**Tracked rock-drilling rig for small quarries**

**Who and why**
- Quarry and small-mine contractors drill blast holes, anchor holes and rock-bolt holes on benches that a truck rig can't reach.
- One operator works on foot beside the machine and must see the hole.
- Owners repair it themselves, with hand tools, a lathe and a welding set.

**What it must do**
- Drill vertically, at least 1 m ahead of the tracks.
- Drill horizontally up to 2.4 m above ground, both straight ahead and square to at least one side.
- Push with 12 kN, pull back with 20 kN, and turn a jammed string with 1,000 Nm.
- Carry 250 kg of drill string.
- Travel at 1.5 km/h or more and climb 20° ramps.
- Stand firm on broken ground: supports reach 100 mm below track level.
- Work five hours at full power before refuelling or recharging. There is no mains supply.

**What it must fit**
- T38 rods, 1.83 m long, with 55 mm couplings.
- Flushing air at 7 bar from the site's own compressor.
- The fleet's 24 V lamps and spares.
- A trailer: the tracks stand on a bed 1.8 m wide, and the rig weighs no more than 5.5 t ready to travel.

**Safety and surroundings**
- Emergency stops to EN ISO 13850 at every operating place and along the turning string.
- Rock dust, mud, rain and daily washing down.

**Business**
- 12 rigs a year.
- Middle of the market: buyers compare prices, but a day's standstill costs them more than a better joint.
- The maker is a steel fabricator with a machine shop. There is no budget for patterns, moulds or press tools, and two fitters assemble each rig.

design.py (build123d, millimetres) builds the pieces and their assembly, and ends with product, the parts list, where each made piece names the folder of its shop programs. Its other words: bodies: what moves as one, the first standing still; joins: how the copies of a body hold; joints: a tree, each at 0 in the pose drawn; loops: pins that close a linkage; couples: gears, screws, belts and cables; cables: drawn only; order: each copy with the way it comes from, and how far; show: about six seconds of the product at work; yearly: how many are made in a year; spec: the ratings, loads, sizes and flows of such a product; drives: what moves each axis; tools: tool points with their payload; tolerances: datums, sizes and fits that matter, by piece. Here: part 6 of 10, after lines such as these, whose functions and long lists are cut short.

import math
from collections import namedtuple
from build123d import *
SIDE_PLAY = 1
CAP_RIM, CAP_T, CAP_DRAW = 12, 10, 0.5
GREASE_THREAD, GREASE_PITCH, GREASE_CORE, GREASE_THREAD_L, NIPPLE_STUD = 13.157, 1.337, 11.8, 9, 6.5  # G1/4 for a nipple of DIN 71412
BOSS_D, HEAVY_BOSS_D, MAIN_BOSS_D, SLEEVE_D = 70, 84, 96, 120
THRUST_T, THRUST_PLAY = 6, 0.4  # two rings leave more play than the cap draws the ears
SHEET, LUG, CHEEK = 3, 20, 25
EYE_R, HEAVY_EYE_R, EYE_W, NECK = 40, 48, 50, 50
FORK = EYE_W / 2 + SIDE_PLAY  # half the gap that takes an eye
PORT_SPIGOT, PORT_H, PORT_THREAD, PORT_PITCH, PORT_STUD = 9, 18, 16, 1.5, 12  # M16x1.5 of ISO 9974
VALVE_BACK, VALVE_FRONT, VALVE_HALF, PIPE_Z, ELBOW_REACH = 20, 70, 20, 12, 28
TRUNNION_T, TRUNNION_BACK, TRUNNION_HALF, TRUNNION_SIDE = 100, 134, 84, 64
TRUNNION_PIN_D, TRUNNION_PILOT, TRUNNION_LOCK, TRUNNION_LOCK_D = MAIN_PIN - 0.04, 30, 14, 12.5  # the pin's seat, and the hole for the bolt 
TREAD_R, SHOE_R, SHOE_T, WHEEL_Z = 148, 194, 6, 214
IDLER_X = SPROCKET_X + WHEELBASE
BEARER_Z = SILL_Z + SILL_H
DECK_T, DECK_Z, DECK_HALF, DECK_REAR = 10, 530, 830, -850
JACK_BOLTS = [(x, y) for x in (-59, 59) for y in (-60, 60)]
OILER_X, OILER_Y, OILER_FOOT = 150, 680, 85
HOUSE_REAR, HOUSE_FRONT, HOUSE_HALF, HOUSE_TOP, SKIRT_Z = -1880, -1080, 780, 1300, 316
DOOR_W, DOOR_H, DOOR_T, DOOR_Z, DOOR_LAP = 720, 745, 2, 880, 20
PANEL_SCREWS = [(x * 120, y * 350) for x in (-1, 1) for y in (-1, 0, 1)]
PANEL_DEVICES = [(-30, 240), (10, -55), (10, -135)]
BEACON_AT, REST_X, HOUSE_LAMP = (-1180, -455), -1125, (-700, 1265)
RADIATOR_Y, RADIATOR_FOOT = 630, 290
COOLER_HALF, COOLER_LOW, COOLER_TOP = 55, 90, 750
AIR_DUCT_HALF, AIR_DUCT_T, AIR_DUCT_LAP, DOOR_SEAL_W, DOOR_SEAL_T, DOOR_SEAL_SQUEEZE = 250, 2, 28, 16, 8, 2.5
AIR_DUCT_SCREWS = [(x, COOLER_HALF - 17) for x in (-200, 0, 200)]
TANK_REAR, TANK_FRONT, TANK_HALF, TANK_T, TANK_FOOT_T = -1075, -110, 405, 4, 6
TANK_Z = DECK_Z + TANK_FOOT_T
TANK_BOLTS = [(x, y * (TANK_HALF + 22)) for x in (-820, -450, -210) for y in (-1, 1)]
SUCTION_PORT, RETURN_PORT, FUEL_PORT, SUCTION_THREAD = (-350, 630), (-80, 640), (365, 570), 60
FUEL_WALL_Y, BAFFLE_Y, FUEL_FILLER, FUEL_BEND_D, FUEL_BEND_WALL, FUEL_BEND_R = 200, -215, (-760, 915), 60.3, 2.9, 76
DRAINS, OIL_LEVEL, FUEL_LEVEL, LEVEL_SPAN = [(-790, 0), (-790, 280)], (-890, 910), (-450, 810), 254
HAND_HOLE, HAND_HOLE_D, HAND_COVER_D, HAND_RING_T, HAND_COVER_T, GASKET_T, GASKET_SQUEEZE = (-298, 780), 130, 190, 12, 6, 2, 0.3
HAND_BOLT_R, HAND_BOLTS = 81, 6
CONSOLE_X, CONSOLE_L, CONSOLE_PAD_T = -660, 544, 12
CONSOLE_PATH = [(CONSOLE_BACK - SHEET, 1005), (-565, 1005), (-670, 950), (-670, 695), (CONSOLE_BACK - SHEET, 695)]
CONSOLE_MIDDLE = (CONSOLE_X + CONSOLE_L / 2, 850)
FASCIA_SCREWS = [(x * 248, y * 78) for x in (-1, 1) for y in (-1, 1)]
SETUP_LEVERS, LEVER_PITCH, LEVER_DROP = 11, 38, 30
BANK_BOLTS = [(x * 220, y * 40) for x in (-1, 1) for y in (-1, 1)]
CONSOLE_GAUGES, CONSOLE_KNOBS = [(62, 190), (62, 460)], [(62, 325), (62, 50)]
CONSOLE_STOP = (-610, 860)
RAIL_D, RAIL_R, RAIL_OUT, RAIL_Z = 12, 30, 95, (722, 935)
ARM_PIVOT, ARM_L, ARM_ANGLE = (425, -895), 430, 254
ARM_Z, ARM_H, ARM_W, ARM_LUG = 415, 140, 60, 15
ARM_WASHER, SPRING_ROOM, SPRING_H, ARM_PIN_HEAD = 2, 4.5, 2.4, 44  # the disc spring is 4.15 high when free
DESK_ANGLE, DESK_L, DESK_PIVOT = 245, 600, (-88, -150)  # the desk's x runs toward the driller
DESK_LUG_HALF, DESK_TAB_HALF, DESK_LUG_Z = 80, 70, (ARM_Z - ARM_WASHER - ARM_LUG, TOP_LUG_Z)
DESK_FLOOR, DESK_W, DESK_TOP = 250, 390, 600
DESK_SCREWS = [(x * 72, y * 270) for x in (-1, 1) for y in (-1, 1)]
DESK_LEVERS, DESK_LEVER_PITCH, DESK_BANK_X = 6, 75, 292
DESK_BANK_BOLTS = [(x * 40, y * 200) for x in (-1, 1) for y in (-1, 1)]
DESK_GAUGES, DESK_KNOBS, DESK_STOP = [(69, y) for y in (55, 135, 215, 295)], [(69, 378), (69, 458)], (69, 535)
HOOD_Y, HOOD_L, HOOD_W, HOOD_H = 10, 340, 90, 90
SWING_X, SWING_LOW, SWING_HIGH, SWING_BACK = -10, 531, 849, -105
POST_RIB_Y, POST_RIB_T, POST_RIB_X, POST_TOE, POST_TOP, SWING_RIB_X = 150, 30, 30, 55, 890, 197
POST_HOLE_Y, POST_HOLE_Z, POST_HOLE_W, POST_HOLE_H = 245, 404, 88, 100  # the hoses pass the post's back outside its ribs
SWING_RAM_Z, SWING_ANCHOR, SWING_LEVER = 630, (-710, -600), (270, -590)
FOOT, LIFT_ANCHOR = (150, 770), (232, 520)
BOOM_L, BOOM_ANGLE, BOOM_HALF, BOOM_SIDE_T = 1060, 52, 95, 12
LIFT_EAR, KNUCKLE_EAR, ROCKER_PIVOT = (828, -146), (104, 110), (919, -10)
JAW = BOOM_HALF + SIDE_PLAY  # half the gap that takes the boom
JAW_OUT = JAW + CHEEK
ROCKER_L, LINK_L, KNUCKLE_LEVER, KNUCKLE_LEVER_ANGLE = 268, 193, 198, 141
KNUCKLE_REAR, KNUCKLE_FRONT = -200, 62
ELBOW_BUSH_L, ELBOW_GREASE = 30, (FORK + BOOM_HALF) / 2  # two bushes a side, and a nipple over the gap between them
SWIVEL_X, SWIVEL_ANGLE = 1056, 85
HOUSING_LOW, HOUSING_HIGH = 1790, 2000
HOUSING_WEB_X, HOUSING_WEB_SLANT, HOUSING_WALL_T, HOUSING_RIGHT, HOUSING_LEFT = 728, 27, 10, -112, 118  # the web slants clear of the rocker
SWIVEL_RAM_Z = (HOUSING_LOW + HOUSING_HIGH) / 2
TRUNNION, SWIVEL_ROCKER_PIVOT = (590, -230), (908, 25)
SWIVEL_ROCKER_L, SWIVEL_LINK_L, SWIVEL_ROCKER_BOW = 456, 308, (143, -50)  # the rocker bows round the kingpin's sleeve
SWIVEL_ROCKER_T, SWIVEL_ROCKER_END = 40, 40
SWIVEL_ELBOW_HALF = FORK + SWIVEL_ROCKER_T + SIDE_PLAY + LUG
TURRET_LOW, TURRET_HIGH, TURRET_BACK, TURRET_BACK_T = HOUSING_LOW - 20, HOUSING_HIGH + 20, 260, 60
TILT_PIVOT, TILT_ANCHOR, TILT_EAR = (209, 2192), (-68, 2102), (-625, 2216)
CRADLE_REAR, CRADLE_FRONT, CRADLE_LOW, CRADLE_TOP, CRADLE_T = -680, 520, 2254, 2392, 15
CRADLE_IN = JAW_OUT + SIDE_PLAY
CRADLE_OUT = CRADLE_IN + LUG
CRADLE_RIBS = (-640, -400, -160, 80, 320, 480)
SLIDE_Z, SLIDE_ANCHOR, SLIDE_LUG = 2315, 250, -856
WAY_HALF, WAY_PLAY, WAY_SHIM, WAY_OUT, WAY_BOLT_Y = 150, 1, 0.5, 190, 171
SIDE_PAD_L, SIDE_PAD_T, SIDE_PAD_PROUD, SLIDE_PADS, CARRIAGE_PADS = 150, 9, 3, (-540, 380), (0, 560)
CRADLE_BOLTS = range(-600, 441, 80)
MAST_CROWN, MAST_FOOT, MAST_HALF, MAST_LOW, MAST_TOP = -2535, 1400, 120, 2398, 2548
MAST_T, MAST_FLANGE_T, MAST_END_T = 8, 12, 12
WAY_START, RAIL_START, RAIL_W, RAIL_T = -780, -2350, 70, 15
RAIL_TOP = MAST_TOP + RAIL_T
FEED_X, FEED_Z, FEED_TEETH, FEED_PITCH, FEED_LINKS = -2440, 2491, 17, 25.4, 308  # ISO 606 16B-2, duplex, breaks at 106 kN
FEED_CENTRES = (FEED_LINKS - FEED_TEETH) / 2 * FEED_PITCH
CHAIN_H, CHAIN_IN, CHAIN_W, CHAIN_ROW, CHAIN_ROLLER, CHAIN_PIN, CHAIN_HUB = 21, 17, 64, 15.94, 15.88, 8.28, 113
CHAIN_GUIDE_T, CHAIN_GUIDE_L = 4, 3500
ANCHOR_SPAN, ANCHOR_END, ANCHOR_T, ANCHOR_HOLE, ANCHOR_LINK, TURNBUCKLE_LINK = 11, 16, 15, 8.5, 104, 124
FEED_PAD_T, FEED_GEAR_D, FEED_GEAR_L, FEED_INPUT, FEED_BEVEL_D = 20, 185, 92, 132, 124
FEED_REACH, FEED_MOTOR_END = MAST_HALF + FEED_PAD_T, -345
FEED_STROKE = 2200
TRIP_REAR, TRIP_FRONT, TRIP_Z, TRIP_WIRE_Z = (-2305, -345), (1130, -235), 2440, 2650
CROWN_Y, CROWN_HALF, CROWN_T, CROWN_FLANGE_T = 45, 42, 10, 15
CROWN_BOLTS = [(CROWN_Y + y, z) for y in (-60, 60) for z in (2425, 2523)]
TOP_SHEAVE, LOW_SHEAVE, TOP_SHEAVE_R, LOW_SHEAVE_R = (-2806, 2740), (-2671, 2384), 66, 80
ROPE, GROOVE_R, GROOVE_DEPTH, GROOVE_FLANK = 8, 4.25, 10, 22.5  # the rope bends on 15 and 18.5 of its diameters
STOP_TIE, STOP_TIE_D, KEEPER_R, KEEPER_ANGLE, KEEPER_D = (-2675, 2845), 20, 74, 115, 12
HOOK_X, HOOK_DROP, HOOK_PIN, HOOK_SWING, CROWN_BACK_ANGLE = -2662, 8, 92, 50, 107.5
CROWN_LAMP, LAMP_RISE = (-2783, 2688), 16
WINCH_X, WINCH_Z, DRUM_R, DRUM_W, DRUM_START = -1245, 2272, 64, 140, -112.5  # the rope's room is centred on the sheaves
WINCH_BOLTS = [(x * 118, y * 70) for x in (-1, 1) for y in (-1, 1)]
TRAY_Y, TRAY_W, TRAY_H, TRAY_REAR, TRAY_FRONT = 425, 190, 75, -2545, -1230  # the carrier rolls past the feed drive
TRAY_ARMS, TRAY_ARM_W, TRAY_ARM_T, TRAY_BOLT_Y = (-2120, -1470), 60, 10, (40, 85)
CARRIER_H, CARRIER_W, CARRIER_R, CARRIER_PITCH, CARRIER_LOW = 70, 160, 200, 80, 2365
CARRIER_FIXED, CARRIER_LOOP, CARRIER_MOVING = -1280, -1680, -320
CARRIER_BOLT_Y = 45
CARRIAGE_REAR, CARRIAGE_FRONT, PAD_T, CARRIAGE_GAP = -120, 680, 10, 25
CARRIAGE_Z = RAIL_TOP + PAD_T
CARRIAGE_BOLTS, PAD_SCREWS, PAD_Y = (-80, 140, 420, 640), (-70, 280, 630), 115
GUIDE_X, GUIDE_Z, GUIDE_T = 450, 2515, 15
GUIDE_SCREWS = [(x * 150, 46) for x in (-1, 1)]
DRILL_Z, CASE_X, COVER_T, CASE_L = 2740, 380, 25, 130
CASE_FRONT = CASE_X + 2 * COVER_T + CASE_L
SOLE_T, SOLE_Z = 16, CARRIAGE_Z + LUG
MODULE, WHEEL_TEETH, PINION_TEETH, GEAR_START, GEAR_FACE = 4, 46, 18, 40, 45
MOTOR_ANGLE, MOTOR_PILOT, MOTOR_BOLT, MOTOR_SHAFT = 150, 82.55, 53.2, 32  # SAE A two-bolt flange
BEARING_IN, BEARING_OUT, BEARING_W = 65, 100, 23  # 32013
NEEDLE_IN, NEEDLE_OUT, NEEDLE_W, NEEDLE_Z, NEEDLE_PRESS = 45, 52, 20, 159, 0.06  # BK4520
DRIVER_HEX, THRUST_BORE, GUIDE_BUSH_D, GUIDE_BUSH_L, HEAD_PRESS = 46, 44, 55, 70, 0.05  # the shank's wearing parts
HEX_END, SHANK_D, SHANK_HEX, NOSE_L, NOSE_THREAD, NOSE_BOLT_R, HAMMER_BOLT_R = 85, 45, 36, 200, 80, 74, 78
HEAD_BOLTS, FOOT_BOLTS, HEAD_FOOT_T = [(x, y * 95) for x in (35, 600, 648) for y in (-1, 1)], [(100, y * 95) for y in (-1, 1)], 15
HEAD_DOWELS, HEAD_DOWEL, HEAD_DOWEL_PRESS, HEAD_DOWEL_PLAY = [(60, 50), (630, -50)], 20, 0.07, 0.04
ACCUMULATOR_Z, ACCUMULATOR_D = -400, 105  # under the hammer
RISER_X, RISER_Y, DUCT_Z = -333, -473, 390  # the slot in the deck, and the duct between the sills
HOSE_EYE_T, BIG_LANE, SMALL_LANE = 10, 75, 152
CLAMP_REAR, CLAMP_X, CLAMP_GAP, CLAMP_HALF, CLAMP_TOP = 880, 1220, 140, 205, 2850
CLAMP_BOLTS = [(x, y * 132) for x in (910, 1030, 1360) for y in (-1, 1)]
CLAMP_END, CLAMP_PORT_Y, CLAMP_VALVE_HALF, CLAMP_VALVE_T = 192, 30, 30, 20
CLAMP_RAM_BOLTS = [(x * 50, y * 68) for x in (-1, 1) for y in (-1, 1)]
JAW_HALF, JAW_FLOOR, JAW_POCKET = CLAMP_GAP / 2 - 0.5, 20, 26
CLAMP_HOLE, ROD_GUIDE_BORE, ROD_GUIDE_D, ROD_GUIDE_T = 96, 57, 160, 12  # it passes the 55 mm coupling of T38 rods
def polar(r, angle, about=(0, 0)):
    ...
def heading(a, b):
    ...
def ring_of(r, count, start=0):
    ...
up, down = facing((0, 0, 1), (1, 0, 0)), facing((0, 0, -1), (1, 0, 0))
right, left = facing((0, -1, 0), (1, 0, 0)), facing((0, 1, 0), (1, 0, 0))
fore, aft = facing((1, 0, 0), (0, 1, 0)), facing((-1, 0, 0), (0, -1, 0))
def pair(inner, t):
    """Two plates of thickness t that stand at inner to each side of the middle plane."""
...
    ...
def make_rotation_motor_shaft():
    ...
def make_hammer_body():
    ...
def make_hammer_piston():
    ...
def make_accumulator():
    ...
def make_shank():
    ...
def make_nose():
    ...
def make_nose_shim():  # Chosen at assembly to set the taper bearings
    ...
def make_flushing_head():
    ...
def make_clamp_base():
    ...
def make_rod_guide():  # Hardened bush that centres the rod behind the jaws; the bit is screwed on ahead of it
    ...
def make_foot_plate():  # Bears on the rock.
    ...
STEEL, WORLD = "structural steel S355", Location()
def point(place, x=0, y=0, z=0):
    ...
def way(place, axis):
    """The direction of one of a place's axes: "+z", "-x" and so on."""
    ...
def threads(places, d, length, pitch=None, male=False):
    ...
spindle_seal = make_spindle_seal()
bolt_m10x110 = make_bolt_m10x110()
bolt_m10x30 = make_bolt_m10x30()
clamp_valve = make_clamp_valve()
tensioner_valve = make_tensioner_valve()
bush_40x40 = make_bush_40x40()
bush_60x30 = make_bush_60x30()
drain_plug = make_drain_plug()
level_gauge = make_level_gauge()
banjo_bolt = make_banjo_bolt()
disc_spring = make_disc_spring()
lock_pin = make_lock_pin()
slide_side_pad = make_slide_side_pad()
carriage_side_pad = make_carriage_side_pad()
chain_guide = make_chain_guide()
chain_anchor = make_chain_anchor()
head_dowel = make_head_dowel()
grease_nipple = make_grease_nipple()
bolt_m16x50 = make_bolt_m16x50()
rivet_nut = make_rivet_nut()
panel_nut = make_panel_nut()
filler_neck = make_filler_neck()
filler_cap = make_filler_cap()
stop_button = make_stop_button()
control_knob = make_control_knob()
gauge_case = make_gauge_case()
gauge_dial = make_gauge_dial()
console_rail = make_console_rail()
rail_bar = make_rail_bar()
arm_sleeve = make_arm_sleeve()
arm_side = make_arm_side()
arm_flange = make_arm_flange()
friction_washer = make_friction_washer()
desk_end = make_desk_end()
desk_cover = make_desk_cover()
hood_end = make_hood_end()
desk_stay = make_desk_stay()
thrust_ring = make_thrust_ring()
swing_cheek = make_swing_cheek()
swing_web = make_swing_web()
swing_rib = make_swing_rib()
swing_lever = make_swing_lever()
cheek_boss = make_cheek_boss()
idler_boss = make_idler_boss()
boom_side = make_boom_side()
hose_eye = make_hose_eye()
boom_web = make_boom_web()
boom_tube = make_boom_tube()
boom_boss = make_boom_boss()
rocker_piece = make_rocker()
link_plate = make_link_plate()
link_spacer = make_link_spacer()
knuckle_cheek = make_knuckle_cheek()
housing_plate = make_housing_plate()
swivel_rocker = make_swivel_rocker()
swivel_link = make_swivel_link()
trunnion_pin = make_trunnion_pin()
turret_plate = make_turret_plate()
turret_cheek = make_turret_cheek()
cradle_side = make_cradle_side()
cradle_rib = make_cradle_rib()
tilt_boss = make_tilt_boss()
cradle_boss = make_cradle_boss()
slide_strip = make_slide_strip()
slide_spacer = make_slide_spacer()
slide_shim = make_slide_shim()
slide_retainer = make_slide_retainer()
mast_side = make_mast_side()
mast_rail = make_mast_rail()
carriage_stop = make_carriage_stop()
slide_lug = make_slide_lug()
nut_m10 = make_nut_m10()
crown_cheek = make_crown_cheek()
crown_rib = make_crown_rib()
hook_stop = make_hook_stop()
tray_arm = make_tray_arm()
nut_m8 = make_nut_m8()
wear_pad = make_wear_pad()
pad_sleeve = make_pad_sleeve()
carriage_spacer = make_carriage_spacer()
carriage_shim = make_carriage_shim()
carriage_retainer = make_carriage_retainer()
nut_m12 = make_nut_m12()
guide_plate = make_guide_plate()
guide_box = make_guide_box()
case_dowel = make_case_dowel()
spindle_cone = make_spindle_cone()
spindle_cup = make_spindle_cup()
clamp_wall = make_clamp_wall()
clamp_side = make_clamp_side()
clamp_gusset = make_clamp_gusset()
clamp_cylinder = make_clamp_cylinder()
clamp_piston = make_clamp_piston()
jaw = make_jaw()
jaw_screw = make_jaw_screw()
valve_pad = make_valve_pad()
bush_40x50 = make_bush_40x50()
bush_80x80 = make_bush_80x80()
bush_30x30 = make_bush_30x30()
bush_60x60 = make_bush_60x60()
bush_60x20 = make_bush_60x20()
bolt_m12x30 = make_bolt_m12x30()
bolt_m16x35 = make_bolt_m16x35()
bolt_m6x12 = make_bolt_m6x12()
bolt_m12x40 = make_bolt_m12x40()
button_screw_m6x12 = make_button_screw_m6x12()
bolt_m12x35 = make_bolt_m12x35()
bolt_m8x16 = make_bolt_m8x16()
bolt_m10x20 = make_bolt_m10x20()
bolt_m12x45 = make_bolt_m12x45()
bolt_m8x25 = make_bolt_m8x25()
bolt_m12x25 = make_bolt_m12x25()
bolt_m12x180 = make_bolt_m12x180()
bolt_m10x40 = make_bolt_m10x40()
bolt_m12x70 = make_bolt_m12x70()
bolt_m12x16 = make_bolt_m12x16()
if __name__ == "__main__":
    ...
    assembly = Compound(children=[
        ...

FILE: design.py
        *[PANEL * down(x, y) * panel_nut for x, y in PANEL_DEVICES],  # Panel nut
        *[PANEL * up(x, y, DOOR_T) * button_screw_m6x12 for x, y in PANEL_SCREWS],  # Button screw M6x12
        fore(HOUSE_FRONT, *HOUSE_LAMP) * make_house_lamp(),  # House lamp-1
        # Jacks and oiler
        *[jack * up(x, y, LUG + CHEEK) * bolt_m12x45 for jack in JACK for x, y in JACK_BOLTS],  # Bolt M12x45
        up(OILER_X, OILER_Y, DECK_Z) * make_line_oiler(),  # Line oiler-1
        *[up(OILER_X + s * OILER_FOOT, OILER_Y, DECK_Z + 8) * bolt_m10x20 for s in SIDES],  # Bolt M10x20
        # Swing bracket
        up(SWING_X, 0, SWING_LOW) * make_swing_sleeve(),  # Swing sleeve-1
        *[up(SWING_X, 0, SWING_RAM_Z + z) * swing_rib for z in (-FORK - LUG, -5)],  # Swing rib
        *[up(SWING_X, 0, z) * swing_web for z in (SWING_LOW + 14, SWING_HIGH - 14 - LUG)],  # Swing web
        *[place * swing_cheek for place in pair(JAW, CHEEK)],  # Swing cheek
        *[place * cheek_boss for place in outward(LIFT_ANCHOR, FORK)],  # Cheek boss
        up(165, -JAW_OUT - 3, SWING_RAM_Z, -77) * right(y=6) * make_lever_web(),  # Lever web-1
        *[up(z=SWING_RAM_Z + z) * swing_lever for z in (-FORK - LUG, FORK)],  # Swing lever
        *[place * bush_80x80 for place in both_ends(up(SWING_X, 0, (SWING_LOW + SWING_HIGH) / 2), SWING_HIGH - SWING_LOW)],  # Bush 80x80
        up(SWING_X, 0, SWING_LOW - THRUST_T) * thrust_ring,  # Thrust ring-1
        # Tank and set-up console
        up(z=DECK_Z) * make_tank_floor(),  # Tank floor-1
        fore(TANK_REAR) * make_tank_back(),  # Tank back-1
        fore(TANK_REAR + TANK_T, *SUCTION_PORT) * make_suction_socket(),  # Suction socket-1
        fore(TANK_REAR + TANK_T, *RETURN_PORT) * filler_neck,  # Filler neck-1
        aft(TANK_REAR, *SUCTION_PORT) * make_suction_valve(),  # Suction valve-1
        fore(TANK_REAR + TANK_T, *FUEL_PORT) * valve_pad,  # Valve pad-11
        right(y=FUEL_WALL_Y) * make_tank_divider(),  # Tank divider-1
        right(y=TANK_HALF - TANK_T) * make_tank_top(),  # Tank top-1
        right(y=TANK_T - TANK_HALF) * make_tank_side(),  # Tank side-1
        right(y=TANK_HALF) * make_fuel_side(),  # Fuel side-1
        right(y=BAFFLE_Y) * make_tank_baffle(),  # Tank baffle-1
        FUEL_BEND * make_fuel_bend(),  # Fuel bend-1
        *[down(x, y, DECK_Z) * valve_pad for x, y in DRAINS],  # Valve pad
        *[down(x, y, DECK_Z - PORT_H) * drain_plug for x, y in DRAINS],  # Drain plug
        *[level * up(y=s * LEVEL_SPAN / 2) * valve_pad for level in LEVELS for s in SIDES],  # Valve pad
        *[level * up(z=PORT_H) * level_gauge for level in LEVELS],  # Level gauge
        *[level * up(0, s * LEVEL_SPAN / 2, PORT_H + 20) * banjo_bolt for level in LEVELS for s in SIDES],  # Banjo bolt
        HAND_COVER * make_hand_hole_ring(),  # Hand hole ring-1
        HAND_COVER * up(z=HAND_RING_T) * make_hand_hole_gasket(),  # Hand hole gasket-1
        HAND_COVER * up(z=HAND_RING_T + GASKET_T - GASKET_SQUEEZE) * make_hand_hole_cover(),  # Hand hole cover-1
        *[place * filler_neck for place in FILLERS],  # Filler neck
        right(CONSOLE_MIDDLE[0], -TANK_HALF, CONSOLE_MIDDLE[1]) * make_console_pad(),  # Console pad-1
        *[place * up(z=12) * filler_cap for place in FILLERS],  # Filler cap
        *[up(x, y, TANK_Z) * bolt_m10x20 for x, y in TANK_BOLTS],  # Bolt M10x20
        CONSOLE * make_console_shell(),  # Console shell-1
        fore(CONSOLE_X - SHEET) * make_console_rear_end(),  # Console rear end-1
        fore(CONSOLE_X + CONSOLE_L) * make_console_front_end(),  # Console front end-1
        SETUP_BANK * make_console_back(),  # Console back-1
        *[Pos(CONSOLE_MIDDLE[0], CONSOLE_PATH[2][0], z) * console_rail for z in RAIL_Z],  # Console rail
        *[Pos(CONSOLE_MIDDLE[0] + s * 245, CONSOLE_PATH[2][0] - RAIL_OUT, RAIL_Z[0] + RAIL_D / 2) * rail_bar for s in SIDES],  # Rail bar
        *[FASCIA * up(x, y) * rivet_nut for x, y in FASCIA_SCREWS],  # Rivet nut
        *[CONSOLE_SLOPE * up(x, y) * gauge_case for x, y in CONSOLE_GAUGES],  # Gauge case
        *[CONSOLE_SLOPE * up(x, y) * gauge_dial for x, y in CONSOLE_GAUGES],  # Gauge dial
        *[CONSOLE_SLOPE * up(x, y) * control_knob for x, y in CONSOLE_KNOBS],  # Control knob
        aft(CONSOLE_X - SHEET, *CONSOLE_STOP) * stop_button,  # Stop button-2
        *[CONSOLE_SLOPE * down(x, y, -SHEET) * panel_nut for x, y in CONSOLE_GAUGES + CONSOLE_KNOBS],  # Panel nut
        fore(CONSOLE_X, *CONSOLE_STOP) * panel_nut,  # Panel nut-14
        SETUP_BANK * up(z=SHEET) * make_set_up_valve_bank(),  # Set-up valve bank-1
        *[SETUP_BANK * up(x, y, SHEET + 12) * bolt_m8x25 for x, y in BANK_BOLTS],  # Bolt M8x25
        FASCIA * make_fascia(),  # Fascia-1
        *[FASCIA * up(x, y, SHEET) * button_screw_m6x12 for x, y in FASCIA_SCREWS],  # Button screw M6x12
        # Swing-out arm and drilling console
        *[ARM * up(x) * arm_sleeve for x in (0, ARM_L)],  # Arm sleeve
        *[ARM * place * arm_side for place in pair(ARM_W / 2 - 3, 6)],  # Arm side
        *[ARM * up(z=z) * arm_flange for z in (0, ARM_H - 6)],  # Arm flange
        *[place * bush_30x30 for name in ("arm", "desk") for place in both_ends(PIVOTS[name].middle, ARM_H)],  # Bush 30x30
        *[place * friction_washer for place in both_ends(PIVOTS["arm"].middle, ARM_H + 2 * ARM_WASHER)],  # Friction washer
        DESK * right() * make_desk_pan(),  # Desk pan-1
        DESK * right() * make_desk_shell(),  # Desk shell-1
        *[DESK * right(y=y) * desk_end for y in (SHEET, -DESK_L)],  # Desk end
        DESK * fore(SHEET) * make_desk_spine(),  # Desk spine-1
        DESK * up(*DESK_PIVOT, DESK_LUG_Z[0]) * make_desk_lug(),  # Desk lug-1
        DESK * up(*DESK_PIVOT, DESK_LUG_Z[1]) * make_desk_top_lug(),  # Desk top lug-1
        DESK * right(HOOD_W / 2 + 5, -HOOD_Y, DESK_TOP + HOOD_H / 2) * make_desk_hood(),  # Desk hood-1
        *[DESK * right(HOOD_W / 2 + 5, -y, DESK_TOP + HOOD_H / 2) * hood_end for y in (HOOD_Y - SHEET, HOOD_Y + HOOD_L)],  # Hood end
        DESK * make_desk_rail(),  # Desk rail-1
        DESK * right(200, SHEET, DESK_RAIL_Z) * make_desk_rail_bar(),  # Desk rail bar-1
        *[DESK * up(y=-y) * desk_stay for y in (DESK_STAY_IN, DESK_L - DESK_STAY_IN)],  # Desk stay
        *[LEVER_DECK * up(x, y) * rivet_nut for x, y in DESK_SCREWS],  # Rivet nut
        *[GAUGE_SLOPE * up(x, y) * gauge_case for x, y in DESK_GAUGES],  # Gauge case
        *[GAUGE_SLOPE * up(x, y) * gauge_dial for x, y in DESK_GAUGES],  # Gauge dial
        *[GAUGE_SLOPE * up(x, y) * control_knob for x, y in DESK_KNOBS],  # Control knob
        GAUGE_SLOPE * up(*DESK_STOP) * stop_button,  # Stop button-3
        *[GAUGE_SLOPE * down(x, y, -SHEET) * panel_nut for x, y in (*DESK_GAUGES, DESK_STOP, *DESK_KNOBS)],  # Panel nut
        DESK * up(DESK_BANK_X, -DESK_L / 2, DESK_FLOOR + SHEET) * make_drilling_valve_bank(),  # Drilling valve bank-1
        *[DESK * down(DESK_BANK_X + x, y - DESK_L / 2, DESK_FLOOR) * bolt_m8x16 for x, y in DESK_BANK_BOLTS],  # Bolt M8x16
        LEVER_DECK * make_lever_plate(),  # Lever plate-1
        *[LEVER_DECK * up(x, y, SHEET) * button_screw_m6x12 for x, y in DESK_SCREWS],  # Button screw M6x12
        *[place * friction_washer for place in both_ends(PIVOTS["desk"].middle, ARM_H + 2 * ARM_WASHER)],  # Friction washer
        *[ARM * up(x, 0, ARM_H + ARM_WASHER) * disc_spring for x in (0, ARM_L)],  # Disc spring
        *[place * lock_pin for place in LOCKS],  # Lock pin
        # Boom
        BOOM * right(y=BOOM_HALF) * boom_side,  # Boom side-1
        *[BOOM * up(z=z) * boom_web for z in (-82, 34)],  # Boom web
        *[BOOM * left(x, -BOOM_HALF) * boom_tube for x in (0, BOOM_L)],  # Boom tube
        BOOM * left(*across(ROCKER_PIVOT, -BOOM_HALF)) * make_rocker_tube(),  # Rocker tube-1
        BOOM * right(y=BOOM_SIDE_T - BOOM_HALF) * boom_side,  # Boom side-2
        *[BOOM * place * boom_boss for ear in (LIFT_EAR, KNUCKLE_EAR) for place in outward(ear, FORK)],  # Boom boss
        BOOM_EYE * hose_eye,  # Hose eye-1
        *[place * bush_60x60 for name in ("lift", "knuckle") for place in both_ends(PIVOTS[name].middle, 2 * BOOM_HALF)],  # Bush 60x60
        *[place * bush_40x50 for place in both_ends(PIVOTS["rocker"].middle, 2 * BOOM_HALF)],  # Bush 40x50
        ROCKER * left(172, -JAW, 30) * make_rocker_tie(),  # Rocker tie-1
        *[ROCKER * place * rocker_piece for place in pair(JAW, CHEEK)],  # Rocker
        # Knuckle and swivel housing
        up(z=HOUSING_LOW) * housing_plate,  # Housing plate-1
        *[KNUCKLE * place * knuckle_cheek for place in pair(JAW, CHEEK)],  # Knuckle cheek
        KNUCKLE * fore(KNUCKLE_FRONT) * make_knuckle_front(),  # Knuckle front-1
        up(z=HOUSING_LOW + LUG) * make_housing_wall(),  # Housing wall-1
        up(HOUSING_WEB_X, HOUSING_RIGHT + HOUSING_WALL_T, HOUSING_LOW + LUG, 90 - HOUSING_WEB_SLANT) * make_housing_web(),  # Housing web-1
        up(SWIVEL_X, 0, TURRET_LOW + THRUST_T) * make_swivel_sleeve(),  # Swivel sleeve-1
        up(z=HOUSING_HIGH - LUG) * housing_plate,  # Housing plate-2
        KNUCKLE_EYE * hose_eye,  # Hose eye-2
        *[place * bush_80x80 for place in both_ends(PIVOTS["swivel"].middle, TURRET_HIGH - TURRET_LOW - 2 * THRUST_T)],  # Bush 80x80
        LINK * left(y=-BOOM_HALF) * make_link_tube(),  # Link tube-1
        *[LINK * place * link_plate for place in pair(BOOM_HALF - LUG, LUG)],  # Link plate
        *[LINK * place * link_spacer for place in outward((LINK_L, 0), FORK)],  # Link spacer
        *[place * bush_40x50 for place in both_ends(PIVOTS["link"].middle, 2 * BOOM_HALF)],  # Bush 40x50
        *[LINK * place * bush_60x30 for y in (FORK, BOOM_HALF - ELBOW_BUSH_L) for place in outward((LINK_L, 0), y)],  # Bush 60x30
        SWIVEL_ROCKER * up(z=-TRUNNION_HALF) * make_swivel_rocker_tube(),  # Swivel rocker tube-1
        *[SWIVEL_ROCKER * up(z=z) * swivel_rocker for z in (-FORK - SWIVEL_ROCKER_T, FORK)],  # Swivel rocker
        *[place * bush_40x50 for place in both_ends(SWIVEL_ROCKER, 2 * TRUNNION_HALF)],  # Bush 40x50
        *[SWIVEL_ROCKER * up(SWIVEL_ROCKER_L, 0, z) * bush_40x40 for z in (-FORK - SWIVEL_ROCKER_T, FORK)],  # Bush 40x40
        *[place * trunnion_pin for place in TRUNNION_PINS],  # Trunnion pin
        *[place * bush_60x20 for place in both_ends(up(*TRUNNION, SWIVEL_RAM_Z), HOUSING_HIGH - HOUSING_LOW)],  # Bush 60x20
        # Turret
        MAST * fore(TURRET_BACK - TURRET_BACK_T) * make_turret_back(),  # Turret back-1
        *[MAST * up(z=z) * turret_plate for z in (TURRET_LOW - CHEEK, TURRET_HIGH)],  # Turret plate
        *[MAST * place * turret_cheek for place in pair(JAW, CHEEK)],  # Turret cheek
        MAST * left(*across(TILT_PIVOT, -JAW_OUT)) * make_turret_tube(),  # Turret tube-1
        *[MAST * place * cheek_boss for place in outward(TILT_ANCHOR, FORK)],  # Cheek boss
        TURRET_EYE * hose_eye,  # Hose eye-3
        *[place * bush_60x60 for place in both_ends(PIVOTS["tilt"].middle, 2 * JAW_OUT)],  # Bush 60x60
        *[place * thrust_ring for place in both_ends(PIVOTS["swivel"].middle, TURRET_HIGH - TURRET_LOW)],  # Thrust ring
        SWIVEL_LINK * up(z=TURRET_LOW + SIDE_PLAY - SWIVEL_RAM_Z) * make_swivel_link_tube(),  # Swivel link tube-1
        *[SWIVEL_LINK * up(z=z) * swivel_link for z in (-SWIVEL_ELBOW_HALF, SWIVEL_ELBOW_HALF - LUG)],  # Swivel link
        *[place * bush_40x50 for place in both_ends(SWIVEL_LINK, TURRET_HIGH - TURRET_LOW - 2 * SIDE_PLAY)],  # Bush 40x50
        # Cradle
        MAST * up(z=CRADLE_TOP - CRADLE_T) * make_cradle_top(),  # Cradle top-1
        *[MAST * place * cradle_side for place in pair(CRADLE_IN, LUG)],  # Cradle side
        *[MAST * place * cradle_rib for x in CRADLE_RIBS for place in (aft(x + 5, -CRADLE_OUT, CRADLE_TOP - CRADLE_T), fore(x - 5, CRADLE_OUT, CRADLE_TOP - CRADLE_T))],  # Cradle rib
        *[MAST * place * tilt_boss for place in outward(TILT_EAR, FORK)],  # Tilt boss
        *[MAST * place * cradle_boss for place in outward((SLIDE_ANCHOR, SLIDE_Z), FORK)],  # Cradle boss
        CRADLE_EYE * hose_eye,  # Hose eye-4

        *[MAST * place * slide_strip for place in abreast(CRADLE_TOP, MAST_LOW - CRADLE_TOP)],  # Slide strip
        *[MAST * place * slide_spacer for place in abreast(MAST_LOW, MAST_FLANGE_T)],  # Slide spacer
        *[MAST * Pos(x, 0, 0) * place * slide_side_pad for place in abreast(MAST_LOW, MAST_FLANGE_T) for x in SLIDE_PADS],  # Slide side pad
        *[MAST * place * slide_shim for place in abreast(MAST_LOW + MAST_FLANGE_T, WAY_SHIM)],  # Slide shim
        # Mast
        MAST * up(z=MAST_LOW) * make_mast_bottom(),  # Mast bottom-1
        *[MAST * place * mast_side for place in pair(MAST_HALF - MAST_T, MAST_T)],  # Mast side
        *[MAST * place * idler_boss for place in outward((FEED_X + FEED_CENTRES, FEED_Z), FORK)],  # Idler boss
        MAST * left(FEED_X, -MAST_HALF, FEED_Z) * make_feed_bearing_boss(),  # Feed bearing boss-1
        FEED_DRIVE * up(z=-FEED_PAD_T) * make_feed_drive_pad(),  # Feed drive pad-1
        MAST * up(z=MAST_TOP - MAST_T) * make_mast_top(),  # Mast top-1
        *[MAST * place * mast_rail for place in abreast(MAST_TOP, RAIL_T)],  # Mast rail
        *[MAST * fore(RAIL_START, s * CHAIN_ROW, z + CHAIN_GUIDE_T / 2) * chain_guide for z in (MAST_LOW + MAST_FLANGE_T, MAST_TOP) for s in SIDES],  # Chain guide
        MAST * fore(MAST_CROWN) * make_mast_crown_end(),  # Mast crown end-1
        MAST * fore(MAST_FOOT - MAST_END_T) * make_mast_foot_end(),  # Mast foot end-1
        *[MAST * place * carriage_stop for x in (CARRIAGE_REAR - FEED_STROKE - LUG, CARRIAGE_FRONT) for place in (fore(x), aft(x + LUG))],  # Carriage stop
        *[MAST * place * slide_lug for place in pair(FORK, LUG)],  # Slide lug
        MAST * aft(TRIP_REAR[0], -MAST_HALF, TRIP_Z) * make_rear_trip_bracket(),  # Rear trip bracket-1
        MAST * aft(TRIP_FRONT[0] + LUG, -MAST_HALF, TRIP_Z) * make_front_trip_bracket(),  # Front trip bracket-1
        MAST * left(FEED_X, 18 - MAST_HALF, FEED_Z) * make_feed_bearing_outer(),  # Feed bearing outer-1
        MAST * left(FEED_X, 18 - MAST_HALF, FEED_Z) * make_feed_bearing_inner(),  # Feed bearing inner-1
        MAST * right(FEED_X, -EYE_W / 2, FEED_Z) * make_feed_spacer(),  # Feed spacer-1
        FEED_DRIVE * up(z=-FEED_REACH) * make_feed_sprocket(),  # Feed sprocket-1
        FEED_DRIVE * make_feed_drive(),  # Feed drive-1
        FEED_DRIVE * make_feed_drive_shaft(),  # Feed drive shaft-1
        *[FEED_DRIVE * up(x, y, FEED_GEAR_L) * bolt_m10x110 for x, y in FEED_BOLTS],  # Bolt M10x110
        PIVOTS["feed idler"].middle * make_feed_idler(),  # Feed idler-1
        PIVOTS["feed idler"].middle * up(z=-EYE_W / 2) * bush_40x50,  # Bush 40x50-18
        MAST * right(FEED_X, 0, FEED_Z) * make_feed_chain(),  # Feed chain-1
        *[MAST * place * slide_retainer for place in abreast(MAST_LOW + MAST_FLANGE_T + WAY_SHIM, 12)],  # Slide retainer
        *[MAST * up(x, s * WAY_BOLT_Y, MAST_LOW + MAST_FLANGE_T + WAY_SHIM + 12) * bolt_m12x45 for x in CRADLE_BOLTS for s in SIDES],  # Bolt M12x45
        MAST * fore(*TRIP_REAR, TRIP_WIRE_Z) * make_trip_spring(),  # Trip spring-1
        MAST * aft(*TRIP_FRONT, TRIP_WIRE_Z) * make_trip_switch(),  # Trip switch-1
        *[MAST * place * nut_m10 for place in (aft(TRIP_REAR[0] - LUG, TRIP_REAR[1], TRIP_WIRE_Z), fore(TRIP_FRONT[0] + LUG, TRIP_FRONT[1], TRIP_WIRE_Z))],  # Nut M10
        # Crown and winch
        MAST * fore(MAST_CROWN - CROWN_FLANGE_T) * make_crown_flange(),  # Crown flange-1
        CROWN * right(y=CROWN_HALF) * crown_cheek,  # Crown cheek-1
        CROWN * link_frame(polar(90, CROWN_BACK_ANGLE + 90, LOW_SHEAVE), CROWN_BACK_ANGLE) * up(68, 0, -8) * make_crown_back(),  # Crown back-1
        CROWN * left(*across(STOP_TIE, CROWN_T - CROWN_HALF)) * make_stop_tie(),  # Stop tie-1
        CROWN * left(*across(polar(KEEPER_R, KEEPER_ANGLE, TOP_SHEAVE), -CROWN_HALF)) * make_rope_keeper(),  # Rope keeper-1
        *[CROWN * place * hook_stop for place in pair(CROWN_HALF - CROWN_T - 8, 8)],  # Hook stop
        CROWN * right(y=CROWN_T - CROWN_HALF) * crown_cheek,  # Crown cheek-2
        *[CROWN * Pos(MAST_CROWN - CROWN_FLANGE_T, 0, 2470) * place * crown_rib for place in (up(y=CROWN_HALF), down(0, -CROWN_HALF, 8))],  # Crown rib
        *[MAST * aft(MAST_CROWN - CROWN_FLANGE_T, y, z) * bolt_m12x30 for y, z in CROWN_BOLTS],  # Bolt M12x30
        PIVOTS["top sheave"].middle * make_top_sheave(),  # Top sheave-1
        *[place * bush_30x30 for place in both_ends(PIVOTS["top sheave"].middle, 2 * (CROWN_HALF - CROWN_T - SIDE_PLAY))],  # Bush 30x30
        PIVOTS["lower sheave"].middle * make_lower_sheave(),  # Lower sheave-1
        *[place * bush_30x30 for place in both_ends(PIVOTS["lower sheave"].middle, 2 * (CROWN_HALF - CROWN_T - SIDE_PLAY))],  # Bush 30x30
        CROWN * right(*across(CROWN_LAMP, -CROWN_HALF)) * make_lamp_bracket(),  # Lamp bracket-1
        CROWN * right(CROWN_LAMP[0] + 30, -CROWN_HALF - 70, CROWN_LAMP[1] + LAMP_RISE) * make_crown_lamp(),  # Crown lamp-1
        CROWN * right(*across(CROWN_LAMP, -CROWN_HALF - 6)) * bolt_m10x20,  # Bolt M10x20-13
        WINCH * make_winch_frame(),  # Winch frame-1
        WINCH * left(y=DRUM_START) * make_winch_drum(),  # Winch drum-1
        *[MAST * down(WINCH_X + x, y, MAST_LOW - 12) * bolt_m12x25 for x, y in WINCH_BOLTS],  # Bolt M12x25
        HOOK * make_hook_weight(),  # Hook weight-1
        HOOK * Pos(0, 0, -HOOK_PIN) * Rot(0, -HOOK_SWING, 0) * make_hook(),  # Hook-1
        # Hose tray
        MAST * fore(TRAY_REAR, TRAY_Y, TRAY_Z) * make_hose_tray(),  # Hose tray-1
        *[MAST * fore(x - TRAY_ARM_W / 2) * tray_arm for x in TRAY_ARMS],  # Tray arm
        *[MAST * down(x, y, MAST_LOW - TRAY_ARM_T) * bolt_m10x20 for x in TRAY_ARMS for y in TRAY_BOLT_Y],  # Bolt M10x20
        # Carriage and drill head
        MAST * up(z=CARRIAGE_Z) * make_carriage_plate(),  # Carriage plate-1
        *[MAST * right(FEED_X + ANCHOR_LINK * FEED_PITCH, s * CHAIN_ROW + ANCHOR_T / 2) * chain_anchor for s in SIDES],  # Chain anchor
        *[MAST * Pos(GUIDE_X, 0, GUIDE_Z) * place * guide_plate for place in pair(WAY_OUT, GUIDE_T)],  # Guide plate
        *[MAST * place * guide_box for place in outward((GUIDE_X, GUIDE_Z), WAY_OUT + GUIDE_T)],  # Guide box
        MAST * right(y=TRAY_Y - TRAY_W / 2) * make_shelf_arm(),  # Shelf arm-1
        MAST * up(z=CARRIAGE_Z) * make_shelf_foot(),  # Shelf foot-1
        MAST * fore(CARRIER_MOVING - 40, TRAY_Y, SHELF_Z) * make_carrier_shelf(),  # Carrier shelf-1
        *[MAST * up(0, y, RAIL_TOP) * wear_pad for y in (0, -2 * PAD_Y)],  # Wear pad
        *[MAST * down(x, s * PAD_Y, CARRIAGE_Z) * pad_sleeve for x in PAD_SCREWS for s in SIDES],  # Pad sleeve
        *[MAST * down(x, s * PAD_Y, RAIL_TOP + 6) * button_screw_m6x12 for x in PAD_SCREWS for s in SIDES],  # Button screw M6x12
        HEAD * make_rear_case_cover(),  # Rear case cover-1
        MOTOR * make_rotation_motor(),  # Rotation motor-1
        MOTOR * make_rotation_motor_shaft(),  # Rotation motor shaft-1
        *[MOTOR * down(0, s * MOTOR_BOLT, -18) * bolt_m12x40 for s in SIDES],  # Bolt M12x40
        MOTOR * up(z=GEAR_START - 3) * make_pinion(),  # Pinion-1
        MOTOR * up(z=NEEDLE_Z) * make_pinion_bearing(),  # Pinion bearing-1
        SPINDLE * make_spindle_gear(),  # Spindle gear-1
        SPINDLE * up(z=COVER_T - BEARING_W) * make_driver(),  # Driver-1
        SPINDLE * up(z=HEX_END) * make_thrust_sleeve(),  # Thrust sleeve-1
        *[HEAD * place * spindle_cone for place in (down(z=COVER_T), up(z=COVER_T + CASE_L))],  # Spindle cone
        *[HEAD * place * spindle_cup for place in (down(z=COVER_T), up(z=COVER_T + CASE_L))],  # Spindle cup
        *[HEAD * place * spindle_seal for place in (down(), up(z=CASE_FRONT - CASE_X))],  # Spindle seal
        *[HEAD * up(x, y, COVER_T - 18) * case_dowel for x, y in CASE_DOWELS],  # Case dowel
        HEAD * up(z=COVER_T) * make_gear_case(),  # Gear case-1
        MAST * up(z=SOLE_Z) * make_head_sole(),  # Head sole-1
        *[HEAD * up(x, y, COVER_T + CASE_L - 18) * case_dowel for x, y in CASE_DOWELS],  # Case dowel
        HEAD * up(z=COVER_T + CASE_L) * make_front_case_cover(),  # Front case cover-1
        *[HEAD * up(x, y, CASE_FRONT - CASE_X) * bolt_m12x180 for x, y in CASE_BOLTS],  # Bolt M12x180
        HEAD * make_hammer_body(),  # Hammer body-1
        HEAD * make_hammer_piston(),  # Hammer piston-1
        *[HEAD * down(x, y, -25) * bolt_m12x45 for x, y in ring_of(HAMMER_BOLT_R, 4)],  # Bolt M12x45
        HEAD * right(0, -60, ACCUMULATOR_Z) * make_accumulator(),  # Accumulator-1
        SPINDLE * make_shank(),  # Shank-1
        HEAD * up(z=CASE_FRONT - CASE_X) * make_nose_shim(),  # Nose shim-1
        HEAD * up(z=CASE_FRONT - CASE_X) * make_nose(),  # Nose-1
        HEAD * up(z=CASE_FRONT - CASE_X + NOSE_L - GUIDE_BUSH_L) * make_guide_bush(),  # Guide bush-1
        *[HEAD * up(x, y, CASE_FRONT - CASE_X + 20) * bolt_m10x40 for x, y in ring_of(NOSE_BOLT_R, 4, 45)],  # Bolt M10x40
        HEAD * up(z=CASE_FRONT - CASE_X + NOSE_L - 40, turn=-90) * make_flushing_head(),  # Flushing head-1
        *[MAST * up(x, y, CARRIAGE_Z + 2) * head_dowel for x, y in HEAD_DOWELS],  # Head dowel
        *[MAST * up(x, y, SOLE_Z + SOLE_T) * bolt_m16x35 for x, y in HEAD_BOLTS],  # Bolt M16x35
        *[MAST * up(x, y, SOLE_Z + SOLE_T + HEAD_FOOT_T) * bolt_m16x50 for x, y in FOOT_BOLTS],  # Bolt M16x50
        *[MAST * place * carriage_spacer for place in abreast(CARRIAGE_Z - CARRIAGE_GAP, CARRIAGE_GAP)],  # Carriage spacer
        *[MAST * Pos(x, 0, 0) * place * carriage_side_pad for place in abreast(MAST_TOP, CARRIAGE_GAP) for x in CARRIAGE_PADS],  # Carriage side pad
        *[MAST * place * carriage_shim for place in abreast(MAST_TOP - WAY_SHIM, WAY_SHIM)],  # Carriage shim
        *[MAST * up(x, s * WAY_BOLT_Y, CARRIAGE_Z + LUG) * bolt_m12x70 for x in CARRIAGE_BOLTS for s in SIDES],  # Bolt M12x70
        *[MAST * place * carriage_retainer for place in abreast(MAST_TOP - WAY_SHIM - 10, 10)],  # Carriage retainer
        *[MAST * down(x, s * WAY_BOLT_Y, MAST_TOP - WAY_SHIM - 10) * nut_m12 for x in CARRIAGE_BOLTS for s in SIDES],  # Nut M12
        *[MAST * place * bolt_m12x16 for x, z in GUIDE_SCREWS for place in outward((GUIDE_X + x, GUIDE_Z + z), WAY_OUT + 16)],  # Bolt M12x16
        MAST * right(CARRIER_LOOP, TRAY_Y, CARRIER_LOW + CARRIER_R) * make_hose_carrier(),  # Hose carrier-1
        *[MAST * down(CARRIER_FIXED, TRAY_Y + s * CARRIER_BOLT_Y, TRAY_Z) * bolt_m8x25 for s in SIDES],  # Bolt M8x25
        *[MAST * up(CARRIER_FIXED, TRAY_Y + s * CARRIER_BOLT_Y, TRAY_Z + SHEET + 12) * nut_m8 for s in SIDES],  # Nut M8
        *[MAST * down(CARRIER_MOVING, TRAY_Y + s * CARRIER_BOLT_Y, SHELF_Z) * bolt_m8x25 for s in SIDES],  # Bolt M8x25
        *[MAST * up(CARRIER_MOVING, TRAY_Y + s * CARRIER_BOLT_Y, SHELF_Z + SHEET + 12) * nut_m8 for s in SIDES],  # Nut M8
        # Rod clamp
        MAST * up(z=RAIL_TOP) * make_clamp_base(),  # Clamp base-1
        *[MAST * fore(CLAMP_X + x) * clamp_wall for x in (-CLAMP_GAP / 2 - LUG, CLAMP_GAP / 2)],  # Clamp wall
        *[MAST * Pos(CLAMP_X, 0, DRILL_Z) * place * clamp_side for place in pair(CLAMP_HALF - LUG, LUG)],  # Clamp side
        *[MAST * Pos(0, 0, RAIL_TOP + LUG) * place * clamp_gusset for place in pair(60, 12)],  # Clamp gusset
        MAST * fore(MAST_FOOT) * make_foot_plate(),  # Foot plate-1
        # Bolts of the trunnion and the hand hole
        *[TRUNNION_BLOCK * aft(-TRUNNION_SIDE, s * (TRUNNION_HALF - TRUNNION_LOCK), TRUNNION_T / 2) * bolt_m12x45 for s in SIDES],  # Bolt M12x45
        *[HAND_COVER * up(x, y, HAND_RING_T + GASKET_T - GASKET_SQUEEZE + HAND_COVER_T) * bolt_m8x16 for x, y in ring_of(HAND_BOLT_R, HAND_BOLTS)],  # Bolt M8x16
        *[place * clamp_cylinder for place in CLAMP],  # Clamp cylinder
        *[place * clamp_piston for place in CLAMP],  # Clamp piston
        *[clamp * up(x, y, 18) * bolt_m12x35 for clamp in CLAMP for x, y in CLAMP_RAM_BOLTS],  # Bolt M12x35
        *[clamp * JAW_SEAT * jaw for clamp in CLAMP],  # Jaw
        *[clamp * JAW_SEAT * up(z=JAW_FLOOR) * jaw_screw for clamp in CLAMP],  # Jaw screw
        *[MAST * up(x, y, RAIL_TOP + LUG) * bolt_m12x35 for x, y in CLAMP_BOLTS],  # Bolt M12x35
        # Covers on the desk's ends
        *[place * rivet_nut for place in DESK_COVER_SEATS],  # Rivet nut
        *[DESK * right(y=y) * desk_cover for y in (SHEET + DOOR_T, -DESK_L - SHEET)],  # Desk cover
        *[place * up(z=DOOR_T) * button_screw_m6x12 for place in DESK_COVER_SEATS],  # Button screw M6x12
        # Nipples of the two elbows
        *[LINK * fore(LINK_L + HEAVY_BOSS_D / 2, s * ELBOW_GREASE) * grease_nipple for s in SIDES],  # Grease nipple
        *[SWIVEL_ROCKER * fore(SWIVEL_ROCKER_L + SWIVEL_ROCKER_END, 0, s * (FORK + SWIVEL_ROCKER_T / 2)) * grease_nipple for s in SIDES],  # Grease nipple
        # Track tensioners: the valve outside, a plug inside
        *[track * up(IDLER_X, 0, WHEEL_Z) * port * tensioner_valve for track, port in zip(TRACK, IDLER_YOKE_PORTS)],  # Tensioner valve
        *[track * up(IDLER_X, 0, WHEEL_Z) * port * drain_plug for track, port in zip(TRACK, IDLER_YOKE_PORTS[::-1])],  # Drain plug
        # Air duct and return valve
        *[HOUSE * up(x, RADIATOR_Y + y, COOLER_TOP + AIR_DUCT_T) * bolt_m6x12 for x, y in AIR_DUCT_SCREWS],  # Bolt M6x12
        aft(TANK_REAR, *RETURN_PORT) * make_return_valve(),  # Return valve-1
        # Valves of the rod clamp, and the rod guide
        *[clamp * up(z=CLAMP_END) * clamp_valve for clamp in CLAMP],  # Clamp valve
        *[clamp * up(0, s * CLAMP_PORT_Y, CLAMP_END + CLAMP_VALVE_T) * banjo_bolt for clamp in CLAMP for s in SIDES],  # Banjo bolt
        ROD_GUIDE * make_rod_guide(),  # Rod guide-1
        *[ROD_GUIDE * down(x, y, -ROD_GUIDE_T) * bolt_m10x30 for x, y in ROD_GUIDE_BOLTS],  # Bolt M10x30
    ])

GREASE_TAP = threads([up(z=-CAP_T)], GREASE_THREAD, GREASE_THREAD_L, GREASE_PITCH)
BOTH = list(enumerate(("right", "left")))
UPRIGHT_MAST = {"swivel": -SWIVEL_ANGLE, "slide": -600, "lift": -35, "knuckle": 10, "tilt": 45}

# Hose ends, clips and edge trim, the motors' case drains and the fuel's leak-off line are left out
def on(body, place, *corners):
    """Corners of a hose's way that move with a body."""
    return [(body, (place * Pos(*corner)).position) for corner in corners]


def fixed(*corners):
    return on("frame", WORLD, *corners)


def lane(corners, offset):
    """One hose's way in a bundle: the bundle's way, set off by offset at its start."""
    ways = [(b - a).normalized() for (_, a), (_, b) in zip(corners, corners[1:])]
    offset, beside = Vector(offset), []
    for (body, at), come, go in zip(corners, ways[:1] + ways, ways + ways[-1:]):
        offset -= come * offset.dot(come + go) / come.dot(come + go)
        beside.append((body, at + offset))
    return beside


def station(body, at, direction):
    return [body, [round(c, 1) for c in at], [round(c, 4) for c in direction]]


def cable(d, corners, finish="black rubber", radius=260):
    """Straight runs between corners, which are rounded to radius, or as far as the runs allow."""
    legs = [b - a for (_, a), (_, b) in zip(corners, corners[1:])]
    wanted = [0, *(radius * math.tan(math.radians(a.get_angle(b)) / 2) for a, b in zip(legs, legs[1:])), 0]
    shares = [min(1, each.length / max(a + b, 1e-9)) for each, a, b in zip(legs, wanted, wanted[1:])]
    through = []
    for (body, at), come, go, want, share in zip(corners, legs[:1] + legs, legs + legs[-1:], wanted, map(min, [1] + shares, shares + [1])):
        for direction, run in ((come.normalized(), -want * share), (go.normalized(), want * share)):
            if not through or math.dist(through[-1][1], at + direction * run) > 2:
                through.append(station(body, at + direction * run, direction))
    return {"d": d, "finish": finish, "through": through}


def wire(corners, d=6, finish="black rubber"):
    return cable(d, corners, finish, 8 * d)


def course(hose, body):
    """The middle line of that part of a hose which goes with one body."""
    stations = [(Vector(at), Vector(direction)) for name, at, direction in hose["through"] if name == body]
    return Wire([Edge.make_line(a, b) if come.get_angle(go) < 1 else Edge.make_tangent_arc(a, come, b) for (a, come), (b, go) in zip(stations, stations[1:])])


def ridge(wrapped, body, pitch=44):
    """The raised edge of a spiral wrap, which winds round the hoses by quarter turns."""
    line, r = course(wrapped, body), wrapped["d"] / 2 - 1
    quarters, through = round(4 * line.length / pitch), []
    for k in range(quarters + 1):
        along = line % (k / quarters)
        out = along.cross(Vector(0, 1, 0)).normalized().rotate(Axis((0, 0, 0), along), 90 * k)
        through.append(station(body, line @ (k / quarters) + out * r, (along.cross(out) * math.tau * r + along * pitch).normalized()))
    return {"d": 12, "finish": wrapped["finish"], "through": through}


def ferrule(hose, length=60):
    """The crimped steel fitting on a hose's far end."""
    body = hose["through"][-1][0]
    line = course(hose, body)
    return {"d": hose["d"] + 6, "finish": "zinc steel", "through": [station(body, line @ u, line % u) for u in (1 - length / line.length, 1)]}


def reeved(*wheels):
    """A rope on the mast that runs clockwise over wheels (x, y, z, r), and leaves the last one along the mast."""
    normals = [heading(a[:3:2], b[:3:2]) + 90 - math.degrees(math.asin((a[3] - b[3]) / math.dist(a[:3:2], b[:3:2]))) for a, b in zip(wheels, wheels[1:])] + [90]
    through = []
    for (x, y, z, r), start, end in zip(wheels, [normals[0] + 40] + normals, normals):
        for k in range(4):
            angle = start - (start - end) % 360 * k / 3
            place = MAST * Pos(x, y, z) * Rot(0, -angle, 0)
            through.append(["mast", point(place, r), way(place, "-z")])
    return through


def valve_port(body, ram, side, k, out):
    """The way into one of the two hose ports in a load valve's side."""
    return on(body, ram.valve, *[(side * (VALVE_HALF + run), 19 * k - 6, 17) for run in (out, 0)])


# The hook hangs straight off the top sheave of the upright mast, and only then is it loaded. For travel it is wound home against the hook stops,
HOOK_LINE = point(HOOK, z=HOOK_DROP)
ROPES = [{"d": d, "finish": finish, "through": through} for d, finish, through in (
    (ROPE, "dark grey steel", [*reeved((WINCH_X, CROWN_Y, WINCH_Z, DRUM_R + ROPE / 2), (*across(LOW_SHEAVE, CROWN_Y), LOW_ROPE_R),
                                       (*across(TOP_SHEAVE, CROWN_Y), TOP_ROPE_R)), ["mast", HOOK_LINE, way(MAST, "+x")]]),
    (ROPE, "dark grey steel", [["mast", HOOK_LINE, [0, 0, -1]], ["hook", point(HOOK), [0, 0, -1]]]))]
ROPES.append(cable(5, on("mast", MAST, (TRIP_REAR[0] + 140, TRIP_REAR[1], TRIP_WIRE_Z), (TRIP_FRONT[0] - 125, TRIP_FRONT[1], TRIP_WIRE_Z)), "#e3c4c0 plastic"))

RAM_BODIES = [*(f"{name} barrel" for name in ("swing", "lift", "knuckle", "tilt", "slide", "right leg", "left leg", "swivel")), "frame", "frame"]
CYLINDER_PIPES = [cable(12, on(body, ram.valve, (0, end, PIPE_Z)) + on(body, elbow, (0, ELBOW_REACH, PIPE_Z)), "zinc steel")
                  for body, ram in zip(RAM_BODIES, RAMS) if ram not in LEG_RAM for end, elbow in zip((-VALVE_BACK, VALVE_FRONT), ram.elbows)]
# A leg's cylinder is too short for straight pipes: they loop from the elbows into the valve's underside.
CYLINDER_PIPES += [cable(10, on(f"{side} leg barrel", LEG_RAM[k].valve, *[(-SIDES[k] * run, y, PIPE_Z) for run in (VALVE_HALF, 85)])
                         + on(f"{side} leg barrel", elbow, *[(0, run, PIPE_Z) for run in (85, ELBOW_REACH)]), "zinc steel", 30)
                   for k, side in BOTH for y, elbow in zip((-6, 13), LEG_RAM[k].elbows)]

# Two bundles rise beside the swing post, bow ahead of the boom, hang in a loop ahead of the swivel and pass under the cradle.
BIG_FOOT = fixed(*[(POST_TOE + 50, y, 405) for y in (-235, 185, 278)], (70, 262, 660))
BIG_BOOM = on("swing bracket", WORLD, (340, 205, 730)) + on("boom", WORLD, (510, 180, 910), (575, 170, 1190), (575, 170, 1380), (560, 185, 1730))
BIG_LOOP = on("knuckle", WORLD, (820, 200, 1575), (1050, 235, 1355), (1410, 275, 1400)) + on("turret", WORLD, (1370, 315, 1760)) + on("turret", TURRET_EYE, (BIG_LANE, 22, -60))
BIG_MAST = [*on("turret", MAST, (330, 330, 1975), (40, 260, 2270)), *on("cradle", CRADLE_EYE, (BIG_LANE, 0, 110), (BIG_LANE, 0, -110)),
            *on("cradle", MAST, (-500, 480, 2330), (-330, 1010, 2420)),  # this bight holds the slack for the mast's slide
            *on("mast", MAST, (-900, 1010, 2460), (-700, TRAY_Y + 30, CARRIER_LOW), (-960, TRAY_Y, CARRIER_LOW))]
BIG_TRUNK = BIG_FOOT + BIG_BOOM + BIG_LOOP + BIG_MAST
SMALL_FOOT = fixed(*[(x, POST_HOLE_Y, POST_HOLE_Z + 10) for x in (-400, SWING_BACK + LUG, -14)], (-14, 275, 760))
SMALL_BOOM = on("swing bracket", WORLD, (330, 285, 830)) + on("boom", WORLD, (600, 262, 910), (670, 252, 1110), (575, 247, 1280), (575, 247, 1380), (560, 262, 1690))
SMALL_LOOP = [*on("knuckle", WORLD, (830, 277, 1592), (1270, 325, 1425)), *on("turret", WORLD, (1510, 365, 1590), (1330, 395, 1850)), *on("turret", TURRET_EYE, (SMALL_LANE, 0, -30))]
SMALL_TRUNK = SMALL_FOOT + SMALL_BOOM + SMALL_LOOP + on("turret", MAST, (410, 400, 1900), (120, 350, 2140))


def through_post(s, aside, rise):
    """Rearward through the right or the left hole in the swing post's back."""
    return fixed(*[(x, s * (POST_HOLE_Y + aside), POST_HOLE_Z + rise) for x in (10, SWING_BACK + LUG, SWING_BACK, -240)])


def from_bank(spool, row, port_y=None):
    """Down from a port of the set-up valve bank, through the console's floor."""
    x = CONSOLE_MIDDLE[0] + LEVER_PITCH * (spool - (SETUP_LEVERS - 1) / 2)
    return fixed(*[(x, port_y or RISER_Y - 10 + 20 * row, z) for z in (CONSOLE_MIDDLE[1] - 60, 680)])


def under_deck(column, row):
    """Through the slot in the deck and across the sill."""
    x, y, z = RISER_X + 21 * (column - (SETUP_LEVERS - 1) / 2), RISER_Y - 10 + 20 * row, BEARER_Z + 12 + 22 * row
    return fixed((x, y, 590), (x, y, DECK_Z), (x, y, z), (x, -290, z))


def service(spool, row):
    return from_bank(spool, row) + under_deck(spool, row)


def small_lane(k, row, r, until=None):
    return lane(SMALL_TRUNK, (0, *polar(r, 60 * k + 180 * row)))[:until]
